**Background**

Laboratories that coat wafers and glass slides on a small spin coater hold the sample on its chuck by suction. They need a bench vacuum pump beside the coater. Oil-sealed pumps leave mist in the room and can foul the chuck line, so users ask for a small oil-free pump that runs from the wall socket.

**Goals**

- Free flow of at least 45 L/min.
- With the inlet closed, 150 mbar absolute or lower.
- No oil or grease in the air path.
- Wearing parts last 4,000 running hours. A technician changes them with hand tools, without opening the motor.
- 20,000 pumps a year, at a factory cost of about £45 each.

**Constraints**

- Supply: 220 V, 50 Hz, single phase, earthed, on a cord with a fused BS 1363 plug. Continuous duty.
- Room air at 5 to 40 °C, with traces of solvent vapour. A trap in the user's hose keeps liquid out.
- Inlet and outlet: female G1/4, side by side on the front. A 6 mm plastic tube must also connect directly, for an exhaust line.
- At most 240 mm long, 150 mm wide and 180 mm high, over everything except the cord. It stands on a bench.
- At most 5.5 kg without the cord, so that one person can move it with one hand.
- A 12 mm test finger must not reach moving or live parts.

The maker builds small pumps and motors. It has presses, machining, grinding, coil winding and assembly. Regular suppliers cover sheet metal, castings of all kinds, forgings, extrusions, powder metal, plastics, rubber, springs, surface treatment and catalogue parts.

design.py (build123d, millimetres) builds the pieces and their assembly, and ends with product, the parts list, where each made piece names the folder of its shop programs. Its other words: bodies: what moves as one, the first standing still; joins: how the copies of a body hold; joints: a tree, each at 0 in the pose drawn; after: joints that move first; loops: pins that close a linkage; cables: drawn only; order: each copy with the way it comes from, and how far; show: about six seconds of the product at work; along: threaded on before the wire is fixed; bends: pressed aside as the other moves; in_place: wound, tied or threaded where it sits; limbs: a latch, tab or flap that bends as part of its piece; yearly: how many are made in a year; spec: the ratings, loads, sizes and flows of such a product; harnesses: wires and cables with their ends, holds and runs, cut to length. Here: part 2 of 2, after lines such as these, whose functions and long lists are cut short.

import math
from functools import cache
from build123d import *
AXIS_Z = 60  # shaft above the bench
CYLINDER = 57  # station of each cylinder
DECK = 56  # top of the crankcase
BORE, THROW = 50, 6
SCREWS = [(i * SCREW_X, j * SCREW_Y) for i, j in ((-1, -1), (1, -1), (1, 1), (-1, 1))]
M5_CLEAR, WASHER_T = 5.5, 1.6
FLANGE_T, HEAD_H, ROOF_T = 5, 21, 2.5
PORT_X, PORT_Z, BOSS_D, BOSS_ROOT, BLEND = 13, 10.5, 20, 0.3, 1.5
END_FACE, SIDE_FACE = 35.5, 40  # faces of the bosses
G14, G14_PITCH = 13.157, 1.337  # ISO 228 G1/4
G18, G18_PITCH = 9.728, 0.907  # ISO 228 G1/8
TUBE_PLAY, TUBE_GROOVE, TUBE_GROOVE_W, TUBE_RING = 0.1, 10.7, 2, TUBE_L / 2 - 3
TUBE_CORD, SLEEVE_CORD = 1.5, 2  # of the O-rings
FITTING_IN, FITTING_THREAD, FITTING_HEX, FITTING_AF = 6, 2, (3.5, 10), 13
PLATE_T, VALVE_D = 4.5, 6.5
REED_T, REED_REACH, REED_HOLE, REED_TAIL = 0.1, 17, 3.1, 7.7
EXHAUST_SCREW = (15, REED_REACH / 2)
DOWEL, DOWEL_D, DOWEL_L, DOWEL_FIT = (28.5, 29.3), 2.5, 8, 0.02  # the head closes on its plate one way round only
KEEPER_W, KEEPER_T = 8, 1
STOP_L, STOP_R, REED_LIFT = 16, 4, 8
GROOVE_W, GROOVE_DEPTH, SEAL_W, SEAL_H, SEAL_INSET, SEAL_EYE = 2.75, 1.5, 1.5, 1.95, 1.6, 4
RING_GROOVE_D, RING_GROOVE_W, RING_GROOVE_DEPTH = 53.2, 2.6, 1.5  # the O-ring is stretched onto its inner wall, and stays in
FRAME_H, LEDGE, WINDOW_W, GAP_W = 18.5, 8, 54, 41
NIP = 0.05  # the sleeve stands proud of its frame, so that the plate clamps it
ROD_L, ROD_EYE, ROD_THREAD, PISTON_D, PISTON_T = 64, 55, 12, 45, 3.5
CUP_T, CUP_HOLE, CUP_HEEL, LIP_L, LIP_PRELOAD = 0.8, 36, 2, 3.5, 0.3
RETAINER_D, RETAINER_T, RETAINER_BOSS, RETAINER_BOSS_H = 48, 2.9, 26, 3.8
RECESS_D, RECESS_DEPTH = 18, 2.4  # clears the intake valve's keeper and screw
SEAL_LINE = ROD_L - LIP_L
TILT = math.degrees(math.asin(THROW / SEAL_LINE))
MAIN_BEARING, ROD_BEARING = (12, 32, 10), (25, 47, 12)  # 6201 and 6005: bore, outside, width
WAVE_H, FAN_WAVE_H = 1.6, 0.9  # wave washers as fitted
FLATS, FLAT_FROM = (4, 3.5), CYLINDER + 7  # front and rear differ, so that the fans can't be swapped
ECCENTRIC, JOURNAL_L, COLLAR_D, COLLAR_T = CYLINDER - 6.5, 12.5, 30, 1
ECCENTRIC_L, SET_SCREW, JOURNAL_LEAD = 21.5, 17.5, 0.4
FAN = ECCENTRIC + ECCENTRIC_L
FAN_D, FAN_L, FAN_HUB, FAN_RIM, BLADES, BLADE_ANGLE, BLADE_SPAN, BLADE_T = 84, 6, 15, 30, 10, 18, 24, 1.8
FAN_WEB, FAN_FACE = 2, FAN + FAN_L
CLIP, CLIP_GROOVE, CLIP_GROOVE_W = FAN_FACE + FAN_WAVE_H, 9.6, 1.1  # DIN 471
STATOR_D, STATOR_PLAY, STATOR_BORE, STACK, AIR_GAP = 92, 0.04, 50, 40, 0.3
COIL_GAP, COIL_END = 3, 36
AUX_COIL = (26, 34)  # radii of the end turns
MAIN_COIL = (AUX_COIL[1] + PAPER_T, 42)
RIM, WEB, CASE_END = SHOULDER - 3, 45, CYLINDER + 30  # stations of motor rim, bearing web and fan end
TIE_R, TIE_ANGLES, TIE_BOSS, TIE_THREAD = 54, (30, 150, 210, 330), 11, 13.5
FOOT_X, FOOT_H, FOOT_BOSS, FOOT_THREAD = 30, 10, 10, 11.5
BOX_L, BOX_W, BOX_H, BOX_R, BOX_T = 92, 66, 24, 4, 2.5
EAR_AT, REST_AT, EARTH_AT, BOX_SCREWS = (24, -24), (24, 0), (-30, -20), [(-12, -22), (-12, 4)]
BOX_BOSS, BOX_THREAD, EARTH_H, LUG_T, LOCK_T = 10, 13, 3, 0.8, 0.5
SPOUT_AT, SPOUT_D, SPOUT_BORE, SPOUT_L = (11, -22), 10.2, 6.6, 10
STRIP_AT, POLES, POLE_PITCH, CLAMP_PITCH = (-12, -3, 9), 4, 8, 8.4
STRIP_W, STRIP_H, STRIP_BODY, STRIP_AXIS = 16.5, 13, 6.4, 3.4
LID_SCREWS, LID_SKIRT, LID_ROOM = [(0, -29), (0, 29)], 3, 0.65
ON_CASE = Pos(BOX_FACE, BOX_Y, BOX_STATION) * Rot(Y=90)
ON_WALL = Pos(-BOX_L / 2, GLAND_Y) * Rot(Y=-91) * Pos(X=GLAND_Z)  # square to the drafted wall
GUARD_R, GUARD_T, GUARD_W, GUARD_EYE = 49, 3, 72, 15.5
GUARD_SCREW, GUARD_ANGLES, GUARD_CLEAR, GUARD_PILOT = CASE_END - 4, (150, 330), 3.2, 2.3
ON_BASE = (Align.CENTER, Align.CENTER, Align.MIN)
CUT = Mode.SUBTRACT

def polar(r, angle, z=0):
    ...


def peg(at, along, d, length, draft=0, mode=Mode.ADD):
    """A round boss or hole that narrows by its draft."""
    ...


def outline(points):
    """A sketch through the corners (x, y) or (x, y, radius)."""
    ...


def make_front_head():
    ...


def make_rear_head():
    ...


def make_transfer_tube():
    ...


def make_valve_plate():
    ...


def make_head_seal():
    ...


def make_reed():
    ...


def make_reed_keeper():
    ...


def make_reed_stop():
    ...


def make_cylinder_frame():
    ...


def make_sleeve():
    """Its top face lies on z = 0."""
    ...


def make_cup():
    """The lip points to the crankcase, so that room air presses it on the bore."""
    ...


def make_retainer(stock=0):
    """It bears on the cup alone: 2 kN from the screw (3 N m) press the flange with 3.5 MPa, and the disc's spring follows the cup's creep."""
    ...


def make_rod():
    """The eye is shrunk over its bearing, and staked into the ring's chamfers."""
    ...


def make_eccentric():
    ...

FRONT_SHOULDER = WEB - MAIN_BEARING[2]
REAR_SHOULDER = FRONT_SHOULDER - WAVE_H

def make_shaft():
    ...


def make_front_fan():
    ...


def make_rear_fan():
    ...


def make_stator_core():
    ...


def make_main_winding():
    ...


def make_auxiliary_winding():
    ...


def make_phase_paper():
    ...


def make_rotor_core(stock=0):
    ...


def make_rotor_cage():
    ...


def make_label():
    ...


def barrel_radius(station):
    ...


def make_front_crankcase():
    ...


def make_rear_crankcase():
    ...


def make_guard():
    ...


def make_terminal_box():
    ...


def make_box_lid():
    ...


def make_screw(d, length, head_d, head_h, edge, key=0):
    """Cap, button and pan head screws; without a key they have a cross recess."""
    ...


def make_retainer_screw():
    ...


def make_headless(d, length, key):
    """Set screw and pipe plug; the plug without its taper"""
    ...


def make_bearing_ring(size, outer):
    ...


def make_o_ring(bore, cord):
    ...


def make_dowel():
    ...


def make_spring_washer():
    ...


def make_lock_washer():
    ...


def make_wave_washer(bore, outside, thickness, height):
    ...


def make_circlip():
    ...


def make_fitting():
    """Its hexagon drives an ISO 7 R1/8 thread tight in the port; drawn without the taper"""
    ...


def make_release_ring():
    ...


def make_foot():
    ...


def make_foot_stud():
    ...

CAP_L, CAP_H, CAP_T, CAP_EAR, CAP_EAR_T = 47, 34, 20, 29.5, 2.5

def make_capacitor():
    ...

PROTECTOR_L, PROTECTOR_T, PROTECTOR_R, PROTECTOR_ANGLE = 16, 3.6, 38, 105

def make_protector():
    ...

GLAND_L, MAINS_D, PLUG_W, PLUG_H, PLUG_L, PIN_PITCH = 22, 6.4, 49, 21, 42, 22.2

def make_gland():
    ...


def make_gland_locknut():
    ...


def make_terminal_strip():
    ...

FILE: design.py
def make_strip_terminals():
    with BuildPart() as tubes:
        with GridLocations(POLE_PITCH, 0, POLES, 1):
            peg((0, 2 - STRIP_W / 2, STRIP_AXIS), (0, 1, 0), 4.4, STRIP_W - 4)
            peg((0, -STRIP_W / 2, STRIP_AXIS), (0, 1, 0), 2.8, STRIP_W, mode=CUT)
            with GridLocations(0, CLAMP_PITCH, 1, 2):
                peg((0, 0, STRIP_AXIS), (0, 0, 1), 2.56, STRIP_H, mode=CUT)
    return tubes.part


def make_terminal_screws():
    with BuildPart() as screws:
        with Locations((0, 0, STRIP_H - 1.5)), GridLocations(POLE_PITCH, CLAMP_PITCH, POLES, 2):
            peg((0, 0, 0), (0, 0, -1), 2.5, 6.7)
            peg((0, 0, 0), (0, 0, -1), 4, 1.75)
            Box(5, 0.8, 1.8, mode=CUT)
    return screws.part


def make_mains_plug():
    with BuildPart() as plug:
        half = PLUG_W / 2
        extrude(outline([(-half, -half, 6), (0, -half, 15), (half, -10, 8), (half, 10, 8), (0, half, 15), (-half, half, 6)]), PLUG_H)
        fillet(plug.edges().group_by(Axis.Z)[0], 3)
        peg((-half, 0, PLUG_H / 2), (-1, 0, 0), 13, PLUG_L - half, 5)
        with Locations((-PIN_PITCH / 2, 0, PLUG_H)):
            Box(24, 9, 0.6, mode=CUT)
    return plug.part


def make_plug_contacts():
    with BuildPart() as contacts:
        with Locations((PIN_PITCH / 2, 0, PLUG_H)):
            Box(8, 4, 22.7, align=ON_BASE)
        with Locations(*[(-PIN_PITCH / 2, side * PIN_PITCH / 2, PLUG_H) for side in (-1, 1)]):
            Box(4, 6.35, 17.7, align=ON_BASE)
        chamfer(contacts.edges().filter_by(Plane.XY).filter_by_position(Axis.Z, PLUG_H + 1, 99), 1)
    return contacts.part


FRONT = Pos(Z=AXIS_Z) * Rot(X=90)
REAR = Rot(Z=180) * FRONT
ENDS = [FRONT, REAR]
RODS = [end * Pos(THROW, 0, CYLINDER) * Rot(Z=TILT) for end in ENDS]
FRAMES = [Rot(Z=turn) * Pos(0, -CYLINDER, AXIS_Z + DECK) for turn in (0, 180)]
PLATES = [Pos(0, y, AXIS_Z + DECK + FRAME_H + NIP) for y in (-CYLINDER, CYLINDER)]
HEADS = [plate * Pos(Z=PLATE_T) for plate in PLATES]
INTAKES = [plate * Rot(Y=180) for plate in PLATES]
EXHAUSTS = [head * Pos(*EXHAUST_SCREW) * Rot(Z=-90) for head in HEADS]
WASHERS = [head * Pos(x, y, FLANGE_T) for head in HEADS for x, y in SCREWS]
TIES = [FRONT * Pos(polar(TIE_R, angle, WEB)) for angle in TIE_ANGLES]
PORT_LEVEL = HEADS[0].position.Z + PORT_Z
TUBES = [Pos(x, 0, PORT_LEVEL) * Rot(X=90) for x in (-PORT_X, PORT_X)]
FITTING = Pos(SIDE_FACE, -CYLINDER, PORT_LEVEL) * Rot(Y=90)
MAIN_BEARINGS = [FRONT * Pos(Z=FRONT_SHOULDER), REAR * Pos(Z=REAR_SHOULDER)]
FEET = [Pos(x, y, FOOT_H) for y in (-WEB, WEB) for x in (-FOOT_X, FOOT_X)]
GUARD_SCREWS = [end * Rot(Z=angle) * Pos(barrel_radius(GUARD_SCREW - 2), 0, GUARD_SCREW) * Rot(Y=90) for end in ENDS for angle in GUARD_ANGLES]
BOX = REAR * ON_CASE
LID = BOX * Pos(Z=BOX_H + BOX_T)
EAR = BOX * Pos(*EAR_AT, BOX_T) * Rot(Z=-90)
GLAND, STRIP, EARTH = BOX * ON_WALL, BOX * Pos(*STRIP_AT), BOX * Pos(*EARTH_AT, EARTH_H)
HANK, HANK_R = Pos(-15, 185), 50
PLUG = Pos(75, 237, 0)

if __name__ == "__main__":
    tube, plate, seal, reed, keeper, stop = make_transfer_tube(), make_valve_plate(), make_head_seal(), make_reed(), make_reed_keeper(), make_reed_stop()
    frame, sleeve, cup, retainer, rod = make_cylinder_frame(), make_sleeve(), make_cup(), make_retainer(), make_rod()
    eccentric, guard = make_eccentric(), make_guard()
    head_screw, tie_bolt, valve_screw = make_screw(5, 40, 8.5, 5, 0.5, 4), make_screw(5, 75, 8.5, 5, 0.5, 4), make_screw(3, 5, 5.7, 1.65, 1.5, 2)
    guard_screw, washer = make_screw(2.9, 9.5, 5.5, 2.4, 1.2), make_spring_washer()
    assembly = Compound(children=[
        FRONT * make_front_crankcase(),  # Front crankcase-1
        REAR * make_rear_crankcase(),  # Rear crankcase-1
        FRONT * make_stator_core(),  # Stator core-1
        FRONT * make_main_winding(),  # Main winding-1
        FRONT * make_auxiliary_winding(),  # Auxiliary winding-1
        *[end * Pos(Z=STACK / 2 + COIL_GAP) * make_phase_paper() for end in ENDS],  # Phase paper
        FRONT * make_label(),  # Label-1
        *[place * Pos(Z=WASHER_T) * tie_bolt for place in TIES],  # Tie bolt
        FRONT * make_shaft(),  # Shaft-1
        FRONT * make_rotor_core(),  # Rotor core-1
        FRONT * make_rotor_cage(),  # Rotor cage-1
        *[place * make_bearing_ring(MAIN_BEARING, outer=False) for place in MAIN_BEARINGS],  # Main bearing inner
        *[place * make_bearing_ring(MAIN_BEARING, outer=True) for place in MAIN_BEARINGS],  # Main bearing outer
        REAR * Pos(Z=WEB - WAVE_H) * make_wave_washer(26.4, 31.6, 0.4, WAVE_H),  # Wave washer-1
        *[end * Pos(Z=ECCENTRIC) * eccentric for end in ENDS],  # Eccentric
        *[end * Pos(flat + 12, 0, ECCENTRIC + SET_SCREW) * Rot(Y=90) * make_headless(5, 12, 2.5) for end, flat in zip(ENDS, FLATS)],  # Set screw
        *[place * Pos(Z=-ROD_BEARING[2] / 2) * make_bearing_ring(ROD_BEARING, outer=False) for place in RODS],  # Rod bearing inner
        *[place * Pos(Z=-ROD_BEARING[2] / 2) * make_bearing_ring(ROD_BEARING, outer=True) for place in RODS],  # Rod bearing outer
        *[place * rod for place in RODS],  # Rod
        *[place * Pos(Y=ROD_L) * Rot(X=-90) * cup for place in RODS],  # Cup
        *[place * Pos(Y=ROD_L) * Rot(X=-90) * retainer for place in RODS],  # Retainer
        *[place * Pos(Y=ROD_L + CUP_T + RETAINER_T - RECESS_DEPTH) * Rot(X=-90) * make_retainer_screw() for place in RODS],  # Retainer screw
        *[place * frame for place in FRAMES],  # Cylinder frame
        *[place * sleeve for place in PLATES],  # Sleeve
        *[place * Pos(Z=RING_GROOVE_DEPTH / 2) * make_o_ring(BORE, SLEEVE_CORD) for place in PLATES],  # Sleeve O-ring
        *[place * plate for place in PLATES],  # Valve plate
        *[place * Pos(*DOWEL) * make_dowel() for place in PLATES],  # Dowel
        *[place * reed for place in INTAKES + EXHAUSTS],  # Reed
        *[place * Pos(Z=REED_T) * keeper for place in INTAKES],  # Reed keeper
        *[place * Pos(Z=REED_T) * Rot(Z=-90) * stop for place in EXHAUSTS],  # Reed stop
        *[place * Pos(Z=REED_T + KEEPER_T) * valve_screw for place in INTAKES + EXHAUSTS],  # Valve screw
        *[place * Pos(Z=-GROOVE_DEPTH) * seal for place in HEADS],  # Head seal
        HEADS[0] * make_front_head(),  # Front head-1
        HEADS[1] * make_rear_head(),  # Rear head-1
        *[place * tube for place in TUBES],  # Transfer tube
        *[place * Pos(Z=z) * make_o_ring(10.5, TUBE_CORD) for place in TUBES for z in (TUBE_RING, -TUBE_RING)],  # Tube O-ring
        *[place * washer for place in WASHERS + TIES],  # Spring washer
        *[place * Pos(Z=WASHER_T) * head_screw for place in WASHERS],  # Head screw
        FITTING * make_fitting(),  # Hose fitting-1
        FITTING * make_release_ring(),  # Release ring-1
        Pos(-SIDE_FACE, -CYLINDER, PORT_LEVEL) * Rot(Y=-90) * make_headless(G18, 8, 5),  # Port plug-1
        FRONT * Pos(Z=FAN + FAN_L / 2) * make_front_fan(),  # Front fan-1
        REAR * Pos(Z=FAN + FAN_L / 2) * make_rear_fan(),  # Rear fan-1
        *[end * Pos(Z=FAN_FACE) * Rot(Z=60) * make_wave_washer(10.4, 13.8, 0.2, FAN_WAVE_H) for end in ENDS],  # Fan wave washer
        *[end * Pos(Z=CLIP) * make_circlip() for end in ENDS],  # Circlip
        *[end * Pos(Z=CASE_END) * guard for end in ENDS],  # Guard
        *[place * guard_screw for place in GUARD_SCREWS],  # Guard screw
        *[place * make_foot() for place in FEET],  # Foot
        *[place * make_foot_stud() for place in FEET],  # Foot stud
        BOX * make_terminal_box(),  # Terminal box-1
        *[BOX * Pos(*at, BOX_T) * make_screw(4, 10, 8, 3.1, 1.8) for at in BOX_SCREWS],  # Box screw
        LID * Rot(X=180) * make_box_lid(),  # Box lid-1
        *[LID * Pos(*at) * guard_screw for at in LID_SCREWS],  # Lid screw
        STRIP * make_terminal_strip(),  # Terminal strip-1
        STRIP * make_strip_terminals(),  # Strip terminals-1
        STRIP * make_terminal_screws(),  # Terminal screws-1
        *[STRIP * Pos(x, 0, STRIP_BODY) * make_screw(2.2, 13, 4.2, 1.8, 0.9) for x in (-POLE_PITCH, POLE_PITCH)],  # Strip screw
        EAR * Pos(X=-CAP_EAR) * make_capacitor(),  # Capacitor-1
        EAR * Pos(Z=CAP_EAR_T) * make_lock_washer(),  # Capacitor lock washer-1
        EAR * Pos(Z=CAP_EAR_T + LOCK_T) * make_screw(4, 12, 8, 3.1, 1.8),  # Capacitor screw-1
        EARTH * Pos(Z=LUG_T) * make_lock_washer(),  # Earth lock washer-1
        EARTH * Pos(Z=LUG_T + LOCK_T) * make_screw(4, 8, 8, 3.1, 1.8),  # Earth screw-1
        REAR * Rot(Z=PROTECTOR_ANGLE) * Pos(PROTECTOR_R, 0, COIL_END) * make_protector(),  # Thermal protector-1
        GLAND * make_gland(),  # Cable gland-1
        GLAND * Pos(Z=-BOX_T) * make_gland_locknut(),  # Gland locknut-1
        PLUG * make_mains_plug(),  # Mains plug-1
        PLUG * make_plug_contacts(),  # Plug contacts-1
    ])


def point(place, *at):
    return [round(v, 3) for v in (place * Pos(Vector(*at))).position]


def way(place, *along):
    return [round(v, 5) for v in (place * Pos(Vector(*along))).position - place.position]


def copies(name, *numbers):
    return [f"{name}-{n}" for n in numbers]


def made(folder, material, finish, **more):
    return {"folder": folder, "material": material, "finish": finish, **more}


def bought(name, material, finish, grams, **more):
    return {"bought": name, "material": material, "finish": finish, "grams": grams, **more}


def thread(male, d, pitch, start, end):
    return {"male": male, "d": d, "pitch": pitch, "from": start, "to": end}


def put(names, side, travel):
    return {"put": [names] if isinstance(names, str) else names, "from": side, "travel": travel}


UP, DOWN, LEFT, RIGHT, FORE, AFT = [0, 0, 1], [0, 0, -1], [-1, 0, 0], [1, 0, 0], [0, -1, 0], [0, 1, 0]
REEDS = ("front intake", "rear intake", "front exhaust", "rear exhaust")
# The outlet chamber has two mouths, the end port and the fitting; whoever pipes one plugs the other.
INLET, OUTLET = ([x, -CYLINDER - END_FACE, PORT_LEVEL] for x in (-PORT_X, PORT_X))
A380, CORE_STEEL = "aluminium A380", "electrical steel M400-50A"
PUSH_IN = "all-metal push-in fitting R1/8, 6 mm tube, straight, nickel-plated brass, FKM seal, vacuum to 10 bar, 120 C"
TERMINAL_STRIP = "terminal strip, 4 poles, 2.5 mm2, 450 V, 24 A"


def cylinder_steps(n, out):
    crown = way(RODS[n - 1], 0, 1, 0)
    return [
        {"group": f"piston {n}", "steps": [
            {"put": [f"Rod-{n}"]}, put([f"Rod bearing outer-{n}", f"Rod bearing inner-{n}"], out, 40), put(f"Eccentric-{n}", out, 40),
            put(f"Set screw-{n}", way(ENDS[n - 1], 1, 0, 0), 30), put(f"Cup-{n}", crown, 20), put(f"Retainer-{n}", crown, 20), put(f"Retainer screw-{n}", crown, 25)]},
        put(f"@piston {n}", out, 58),  # its set screw is then tightened through the hole in the crankcase's floor
        put(f"Cylinder frame-{n}", UP, 40), put(f"Sleeve-{n}", UP, 40),
        {"group": f"valves {n}", "steps": [
            {"put": [f"Valve plate-{n}"]}, put(f"Dowel-{n}", UP, 15),
            put(f"Reed-{n}", DOWN, 10), put(f"Reed keeper-{n}", DOWN, 10), put(f"Valve screw-{n}", DOWN, 15),
            put(f"Reed-{n + 2}", UP, 10), put(f"Reed stop-{n}", UP, 10), put(f"Valve screw-{n + 2}", UP, 15),
            put(f"Sleeve O-ring-{n}", DOWN, 10), put(f"Head seal-{n}", UP, 10)]},
        put(f"@valves {n}", UP, 30)]


def inside(r, angle, station):
    """A point in the wiring room behind the rear end turns."""
    return point(REAR, polar(r, angle, station))


def coil_end(copy, coil, angle, lean=1.3):
    return {"on": copy, "by": "solder", "at": inside(sum(coil) / 2, angle, COIL_END), "out": way(REAR, polar(lean, angle - 90, 1).normalized())}


def protector_lead(side):
    can = REAR * Rot(Z=PROTECTOR_ANGLE) * Pos(PROTECTOR_R, 0, COIL_END + PROTECTOR_T / 2)
    return {"on": "Thermal protector-1", "by": "solder", "at": point(can, 0, side * PROTECTOR_L / 2, 0), "out": way(can, 0, side, 0)}


def pole(n, side):
    """A clamp of the terminal strip, counted from the cord's end; the motor's leads enter from below."""
    return {"on": "Strip terminals-1", "by": "ferrule", "out": way(STRIP, 0, side, 0),
            "at": point(STRIP, (n - (POLES + 1) / 2) * POLE_PITCH, side * (STRIP_W / 2 - 2), STRIP_AXIS)}


product = {
    "name": "Oil-free twin-head vacuum pump",
    "yearly": 20000,
    "pieces": {
        "Front crankcase": made("front_crankcase", A380, "black paint"),
        "Rear crankcase": made("rear_crankcase", A380, "black paint"),
        "Stator core": made("stator_core", CORE_STEEL, "black paint"),
        "Main winding": made("main_winding", "copper winding", "copper"),
        "Auxiliary winding": made("auxiliary_winding", "copper winding", "copper"),
        "Phase paper": made("phase_paper", "aramid paper", "cream paper"),
        "Label": made("label", "PET", "grey plastic"),
        "Shaft": made("shaft", "steel C45", "blackened steel"),
        "Rotor core": made("rotor_core", CORE_STEEL, "grey paint"),
        "Rotor cage": made("rotor_cage", A380, "aluminium"),
        "Eccentric": made("eccentric", "sintered steel", "blackened steel"),
        "Rod": made("rod", A380, "aluminium", set=True),
        "Cup": made("cup", "PTFE", "dark grey plastic", flexible=True),  # the grade with 25% carbon and graphite
        "Retainer": made("retainer", A380, "aluminium"),
        "Cylinder frame": made("cylinder_frame", A380, "aluminium"),
        "Sleeve": made("sleeve", "aluminium 6061-T6", "dark grey anodised aluminium"),
        "Valve plate": made("valve_plate", A380, "aluminium"),
        "Reed": made("reed", "stainless spring steel 301", "stainless steel", flexible=True),
        "Reed keeper": made("reed_keeper", "stainless steel 304", "stainless steel"),
        "Reed stop": made("reed_stop", "stainless steel 304", "stainless steel"),
        "Head seal": made("head_seal", "silicone", "red rubber"),
        "Front head": made("front_head", A380, "aluminium", threads=[
            *[thread(False, G18, G18_PITCH, [s * SIDE_FACE, 0, PORT_Z], [s * (SIDE_FACE - 9), 0, PORT_Z]) for s in (-1, 1)],
            *[thread(False, G14, G14_PITCH, [s * PORT_X, -END_FACE, PORT_Z], [s * PORT_X, 9 - END_FACE, PORT_Z]) for s in (-1, 1)]]),
        "Rear head": made("rear_head", A380, "aluminium"),
        "Transfer tube": made("transfer_tube", "aluminium 6063-T6", "#d07c08 anodised aluminium"),
        "Front fan": made("front_fan", "PA6-GF30", "black plastic"),
        "Rear fan": made("rear_fan", "PA6-GF30", "black plastic"),
        "Guard": made("guard", "PC-ABS V0", "black plastic"),
        "Terminal box": made("terminal_box", "PC-ABS V0", "black plastic"),
        "Box lid": made("box_lid", "PC-ABS V0", "black plastic"),
        "Tie bolt": {"bought": "ISO4762 M5x75"},
        "Head screw": {"bought": "ISO4762 M5x40", "finish": "stainless steel"},
        "Retainer screw": {"bought": "ISO10642 M5x16", "finish": "stainless steel"},
        "Valve screw": {"bought": "ISO7380 M3x5", "finish": "stainless steel"},
        "Set screw": {"bought": "ISO4026 M5x12"},
        "Guard screw": {"bought": "TAPPING 2.9x9.5", "finish": "blackened steel"},
        "Lid screw": {"bought": "TAPPING 2.9x9.5", "finish": "blackened steel"},
        "Strip screw": {"bought": "TAPPING 2.2x13"},
        "Box screw": {"bought": "ISO7045 M4x10"},
        "Capacitor screw": {"bought": "ISO7045 M4x12"},
        "Earth screw": {"bought": "ISO7045 M4x8"},
        "Dowel": {"bought": "ISO2338 2.5x8"},
        **{f"{name} bearing {ring}": {"bought": f"BEARING {size}", "type": f"{size}-2RS {play}, sealed, with grease for 150 C"}
           for name, size, play in (("Main", 6201, "C3"), ("Rod", 6005, "C4")) for ring in ("inner", "outer")},
        "Sleeve O-ring": {"bought": "ORING 50x2", "material": "rubber FKM"},
        "Tube O-ring": {"bought": "ORING 10.5x1.5", "material": "rubber FKM"},
        "Spring washer": bought("spring lock washer M5, DIN 7980, square section, 5.1 x 8.8 x 1.6", "zinc steel", "zinc steel", 0.42),
        "Earth lock washer": bought("toothed lock washer M4, DIN 6797 A, 4.3 x 8 x 0.5", "zinc steel", "zinc steel", 0.1),
        "Capacitor lock washer": bought("toothed lock washer M4, DIN 6797 A, 4.3 x 8 x 0.5", "zinc steel", "zinc steel", 0.1),
        "Wave washer": bought("wave spring washer for bearing 6201, 31.6 x 26.4 x 0.4, free height 3, 50 N", "spring steel", "bright steel", 0.74, flexible=True),
        "Fan wave washer": bought("wave spring washer 13.8 x 10.4 x 0.2, free height 1.5, 25 N", "spring steel", "bright steel", 0.1, flexible=True),
        "Circlip": bought("shaft circlip DIN 471 10 x 1, groove 9.6 x 1.1", "spring steel", "blackened steel", 0.34, flexible=True),
        "Hose fitting": bought(PUSH_IN, "brass", "nickel", 9, threads=[thread(True, G18, G18_PITCH, [0, 0, FITTING_THREAD], [0, 0, -FITTING_IN])]),
        "Release ring": bought(PUSH_IN, "brass", "nickel", 1.9),
        "Port plug": bought("taper screw plug DIN906 R1/8, stainless, hexagon socket 5", "stainless steel 304", "stainless steel", 3.6,
                            threads=[thread(True, G18, G18_PITCH, [0, 0, 0], [0, 0, -8])]),
        "Foot": bought("rubber foot with stud 15 x 10, M4 x 10, 9 kg", "rubber", "black rubber", 1.6),
        "Foot stud": bought("rubber foot with stud 15 x 10, M4 x 10, 9 kg", "zinc steel", "zinc steel", 2.4, threads=[thread(True, 4, 0.7, [0, 0, 0], [0, 0, 10])]),
        "Capacitor": bought("film run capacitor 4 uF 450 V with screw ear and twin lead", "abs filled with film and resin", "black plastic", 42),
        "Thermal protector": bought("bimetal thermal protector 145 C, 250 V 5 A, self-resetting, sleeved, leads", "steel in polyester sleeve", "white plastic", 2),
        "Cable gland": {"bought": "GLAND M12", "finish": "black plastic"},
        "Gland locknut": bought("gland locknut M12 x 1.5, nylon", "pa6", "black plastic", 0.8, threads=[thread(False, 12, 1.5, [0, 0, 0], [0, 0, -5])]),
        "Terminal strip": bought(TERMINAL_STRIP, "pa6", "white plastic", 3.5),
        "Strip terminals": bought(TERMINAL_STRIP, "brass", "brass", 3.8),
        "Terminal screws": bought(TERMINAL_STRIP, "zinc steel", "zinc steel", 1.5),
        "Mains plug": bought("UK mains plug BS 1363 with 3 A fuse BS 1362, moulded on a 1.5 m cord", "pvc", "black plastic", 31),
        "Plug contacts": bought("UK mains plug BS 1363 with 3 A fuse BS 1362, moulded on a 1.5 m cord", "brass, nickel plated", "nickel", 14),
    },
    "bodies": {
        "frame": ["Front crankcase-1"],
        "crank": ["Shaft-1", "Rotor core-1", "Rotor cage-1", "Front fan-1", "Rear fan-1",
                  *[f"{name}-{n}" for name in ("Main bearing inner", "Rod bearing inner", "Eccentric", "Set screw", "Fan wave washer", "Circlip") for n in (1, 2)]],
        **{f"rod {n}": [f"{name}-{n}" for name in ("Rod", "Rod bearing outer", "Cup", "Retainer", "Retainer screw")] for n in (1, 2)},
    },
    "joins": [
        ["Rotor core-1", "Shaft-1", "press"], ["Rotor cage-1", "Rotor core-1", "overmould"],
        # Windings and protector are laced with cord and varnished
        ["Main winding-1", "Stator core-1", "glue"], ["Auxiliary winding-1", "Stator core-1", "glue"],
        ["Thermal protector-1", "Main winding-1", "glue"], ["Label-1", "Stator core-1", "glue"],
        *[[f"Phase paper-{n}", "Auxiliary winding-1", "glue"] for n in (1, 2)],
        *[join for n in (1, 2) for join in ([f"Main bearing inner-{n}", "Shaft-1", "press"], [f"Rod bearing inner-{n}", f"Eccentric-{n}", "press"],
                                            [f"Rod bearing outer-{n}", f"Rod-{n}", "press"], [f"Rod-{n}", f"Rod bearing outer-{n}", "stake"],
                                            [f"Circlip-{n}", "Shaft-1", "snap"], [f"Dowel-{n}", f"Valve plate-{n}", "press"])],
        # Anaerobic compound locks these threads, and seals those that pass through a valve plate or the head.
        *[[screw, f"{part}-{n}", "glue"] for n in (1, 2) for screw, part in (
            (f"Valve screw-{n}", "Valve plate"), (f"Valve screw-{n + 2}", "Valve plate"), (f"Retainer screw-{n}", "Rod"), (f"Set screw-{n}", "Eccentric"))],
        ["Hose fitting-1", "Front head-1", "glue"], ["Port plug-1", "Front head-1", "glue"],
        *[[f"Foot stud-{n}", "Front crankcase-1" if n < 3 else "Rear crankcase-1", "glue"] for n in range(1, 5)],
    ],
    "joints": [
        # Clockwise from the front: the falling pistons tip away from the intake reeds, and the fans blow inward.
        {"name": "shaft", "type": "hinge", "on": "frame", "moves": "crank", "at": [0, 0, AXIS_Z], "axis": AFT},
        *[{"name": f"big end {n}", "type": "hinge", "on": "crank", "moves": f"rod {n}", "at": point(RODS[n - 1], 0, 0, 0), "axis": FORE} for n in (1, 2)],
    ],
    "loops": [{"between": ["frame", f"rod {n}"], "type": "slot", "at": point(RODS[n - 1], 0, SEAL_LINE, 0), "axis": FORE, "along": UP} for n in (1, 2)],
    "bends": [[f"Cup-{n}", f"Sleeve-{n}"] for n in (1, 2)],
    # Air bends each reed along its length; the exhaust reeds meet a stop, the intake reeds only their own stiffness
    "limbs": [{"name": name, "of": f"Reed-{n}", "box": [[KEEPER_W / 2 + 0.4, -6, -1], [24, 6, 1]], "at": point(place, KEEPER_W / 2 + 0.4, 0, REED_T / 2),
               "axis": way(place, 0, -1, 0), "range": [0, REED_LIFT]}
              for n, name, place in zip((1, 2, 3, 4), REEDS, INTAKES + EXHAUSTS)],
    "harnesses": [
        {"name": "Common", "after": "Thermal protector-1",
         "ends": {"protector": protector_lead(1), "main": coil_end("Main winding-1", MAIN_COIL, 150, 0), "auxiliary": coil_end("Auxiliary winding-1", AUX_COIL, 185, 0)},
         "runs": [["protector", 28, "main"], ["main", 30, "auxiliary"]],
         "wires": [["COM", "protector.1", "main.1", "AWG22 white silicone", 0.8], ["COM", "main.1", "auxiliary.1", "AWG22 white silicone", 0.5]]},
        {"name": "Motor leads", "after": "Thermal protector-1",  # joined and laced on the bench, then drawn out through the spout as the stator goes in
         "ends": {"live": protector_lead(-1), "neutral": coil_end("Main winding-1", MAIN_COIL, 60), "start": coil_end("Auxiliary winding-1", AUX_COIL, 70),
                  **{f"pole {n}": {**pole(n, -1), "after": "@stator"} for n in (1, 2, 3, 4)}},
         "holds": {"lacing": {"by": "glue", "on": "Auxiliary winding-1", "at": inside(30, 15, COIL_END + 2.6), "along": way(REAR, polar(1, 105))},
                   "fork": {"at": point(BOX, *SPOUT_AT, BOX_T + 1), "along": LEFT}},
         "runs": [["live", 50, inside(34, 60, COIL_END + 5), "lacing"], ["neutral", 29, "lacing"], ["start", 30, "lacing"],
                  {"via": ["lacing", 39, point(BOX, *SPOUT_AT, -SPOUT_L), "fork"], "cover": "sleeve"},
                  *[["fork", length, point(BOX, 4, -22, height), point(BOX, x, -21, height), f"pole {n}"]
                    for n, length, x, height in ((1, 55, -19, 18), (2, 42, -11, 16), (3, 31, -3, 14))],
                  ["fork", 20, point(BOX, 5, -21, 11), "pole 4"]],
         "wires": [["L", "live.1", "pole 1.1", "AWG22 brown silicone", 0.8], ["N", "neutral.1", "pole 2.1", "AWG22 blue silicone", 0.8],
                   ["N", "neutral.1", "pole 3.1", "AWG22 black silicone", 0.5], ["AUX", "start.1", "pole 4.1", "AWG22 red silicone", 0.5]]},
        {"name": "Capacitor leads", "after": "Capacitor screw-1",
         "ends": {"capacitor": {"on": "Capacitor-1", "by": "lead", "at": point(EAR, -CAP_EAR - 15, -CAP_H / 2, CAP_T / 4), "out": AFT, "row": DOWN, "pitch": 1.8},
                  "neutral": pole(3, 1), "start": pole(4, 1)},
         "runs": [["capacitor", 23, "neutral"], ["capacitor", 18, "start"]],
         "wires": [["N", "capacitor.1", "neutral.1", "AWG22 black 600 V", 0.5], ["AUX", "capacitor.2", "start.1", "AWG22 red 600 V", 0.5]]},
        {"name": "Mains", "after": "Mains plug-1",
         "ends": {"plug": {"on": "Mains plug-1", "by": "mould", "at": point(PLUG, -PLUG_L, 0, PLUG_H / 2), "out": LEFT},
                  "jacket": {"by": "strip", "at": point(GLAND, 0, 0, -11), "along": FORE}, "live": pole(1, 1), "neutral": pole(2, 1),
                  "earth": {"on": "Rear crankcase-1", "by": "ring M4", "at": point(EARTH, 0, 0, 0), "out": way(BOX, polar(1, 120)), "row": LEFT}},
         "holds": {"gland": {"by": "Cable gland-1", "at": point(GLAND, 0, 0, 7), "along": way(GLAND, 0, 0, -1)}},
         "runs": [["plug", 1500, *[point(HANK, polar(HANK_R, 90 + 45 * k, 3.5 + 0.85 * k)) for k in range(35)], "gland", 18, "jacket"],
                  ["jacket", 17, "live"], ["jacket", 32, point(BOX, -24, 22, 16), "neutral"],
                  ["jacket", 50, point(BOX, -28, 15, 17), point(BOX, -33, 6, 18), point(BOX, -39, -2, 9), "earth"]],
         "cables": [{"kind": "3x0.75 mains cord", "d": MAINS_D, "from": "plug", "to": "jacket",
                     "cores": [["L", "1", "1", "brown", 0.8], ["N", "2", "2", "blue", 0.8], ["PE", "3", "3", "green-yellow", 0]]}],
         "wires": [["L", "jacket.1", "live.1", "0.75 mm2 brown", 0.8], ["N", "jacket.2", "neutral.1", "0.75 mm2 blue", 0.8],
                   ["PE", "jacket.3", "earth.1", "0.75 mm2 green-yellow"]]},
    ],
    "order": [
        {"group": "rotor", "steps": [
            {"put": ["Rotor core-1"]}, put("Rotor cage-1", FORE, 60),
            put("Shaft-1", FORE, 130),  # pressed to the stop of a fixture
            put(["Main bearing inner-1", "Main bearing outer-1"], FORE, 60), put(["Main bearing inner-2", "Main bearing outer-2"], AFT, 60)]},
        {"group": "stator", "steps": [
            {"put": ["Stator core-1"]}, {"put": ["Main winding-1"], "in_place": "wound"}, {"put": ["Auxiliary winding-1"], "in_place": "wound"},
            put("Phase paper-1", FORE, 20), put("Phase paper-2", AFT, 20), put("Thermal protector-1", AFT, 20), put("Label-1", UP, 30)]},
        {"put": ["Rear crankcase-1"]}, put("Terminal box-1", LEFT, 30), put(copies("Box screw", 1, 2), LEFT, 40),
        put("Cable gland-1", way(GLAND, 0, 0, 1), 30), {"put": ["Gland locknut-1"], "path": [way(GLAND, 0, 0, -7), way(BOX, 0, 0, 30)]},
        put(["Terminal strip-1", "Strip terminals-1", "Terminal screws-1"], LEFT, 30), put(copies("Strip screw", 1, 2), LEFT, 40),
        put("Capacitor-1", LEFT, 40), put("Capacitor lock washer-1", LEFT, 40), put("Capacitor screw-1", LEFT, 40),
        put("@stator", FORE, 50), put("Wave washer-1", FORE, 90), put("@rotor", FORE, 130),
        # The tie bolts are tightened with both decks on a flat plate, which lines up the cylinders.
        put("Front crankcase-1", FORE, 80), put(copies("Spring washer", 9, 10, 11, 12), FORE, 60), put(copies("Tie bolt", 1, 2, 3, 4), FORE, 120),
        *cylinder_steps(1, FORE), *cylinder_steps(2, AFT),
        {"group": "heads", "steps": [
            {"put": copies("Transfer tube", 1, 2)}, put(copies("Tube O-ring", 1, 3), FORE, 10), put(copies("Tube O-ring", 2, 4), AFT, 10),
            put("Front head-1", FORE, 20), put("Rear head-1", AFT, 20)]},
        put("@heads", UP, 30), put(copies("Spring washer", *range(1, 9)), UP, 30), put(copies("Head screw", *range(1, 9)), UP, 60),
        put("Port plug-1", LEFT, 50), put(["Hose fitting-1", "Release ring-1"], RIGHT, 30),
        put("Front fan-1", FORE, 30), put("Fan wave washer-1", FORE, 20), put("Circlip-1", FORE, 20), put("Guard-1", FORE, 30),
        put("Rear fan-1", AFT, 18), put("Fan wave washer-2", AFT, 14), put("Circlip-2", AFT, 12), put("Guard-2", AFT, 10),
        *[put(f"Guard screw-{n}", way(place, 0, 0, 1), 25) for n, place in enumerate(GUARD_SCREWS, 1)],
        *[put([f"Foot stud-{n}", f"Foot-{n}"], DOWN, 20) for n in range(1, 5)],
        put(["Mains plug-1", "Plug contacts-1"], AFT, 50), put("Earth lock washer-1", LEFT, 40), put("Earth screw-1", LEFT, 40),
        put("Box lid-1", LEFT, 20), put(copies("Lid screw", 1, 2), LEFT, 20),
    ],
    "show": [{"move": {"shaft": 90 * k, **{name: REED_LIFT * (k % 4 == quarter) for name, quarter in zip(REEDS, (0, 2, 2, 0))}}, "seconds": 0.5, "steady": True}
             for k in range(1, 13)],
    "spec": {
        "volts": 220, "watts": 160, "rpm": 1400, "mbar": 130, "range_c": [5, 40], "grams": 4750, "size": [None, None, 161],  # watts: the plate's ceiling; it starts vented
        "mates": [["Front head-1", "G1/4", port, FORE] for port in (INLET, OUTLET)],
        "vacuum": ["Front head-1", "Rear head-1", "Transfer tube-1", "Port plug-1",
                   *[f"{name}-{n}" for name in ("Valve plate", "Sleeve", "Cup", "Retainer") for n in (1, 2)]],
        "wetted": ["Front head-1", "Rear head-1", "Hose fitting-1", "Port plug-1",
                   *[f"{name}-{n}" for name in ("Reed", "Valve screw", "Tube O-ring") for n in (1, 2, 3, 4)],
                   *[f"{name}-{n}" for n in (1, 2) for name in (
                       "Transfer tube", "Valve plate", "Reed keeper", "Reed stop", "Head seal", "Sleeve", "Sleeve O-ring", "Cup", "Retainer", "Retainer screw")]],
        "meets": ["air", "traces of solvent vapour"],
        "flows": [{"of": "air", "bar": 1, "in": point(Pos(Y=2), *INLET), "out": point(Pos(Y=2), *OUTLET),
                   "open": dict.fromkeys(REEDS, REED_LIFT), "shut": dict.fromkeys(REEDS, 0)}],
        "loads": [{"joint": "shaft", "newton_metres": 1.1}, *[{"on": f"Retainer-{n}", "newtons": 177, "way": UP} for n in (1, 2)],
                  {"on": "Guard-1", "newtons": 100, "way": AFT, "at": point(FRONT, 0, GUARD_EYE / 2 + 1.5, CASE_END + GUARD_T)}],
    },
}
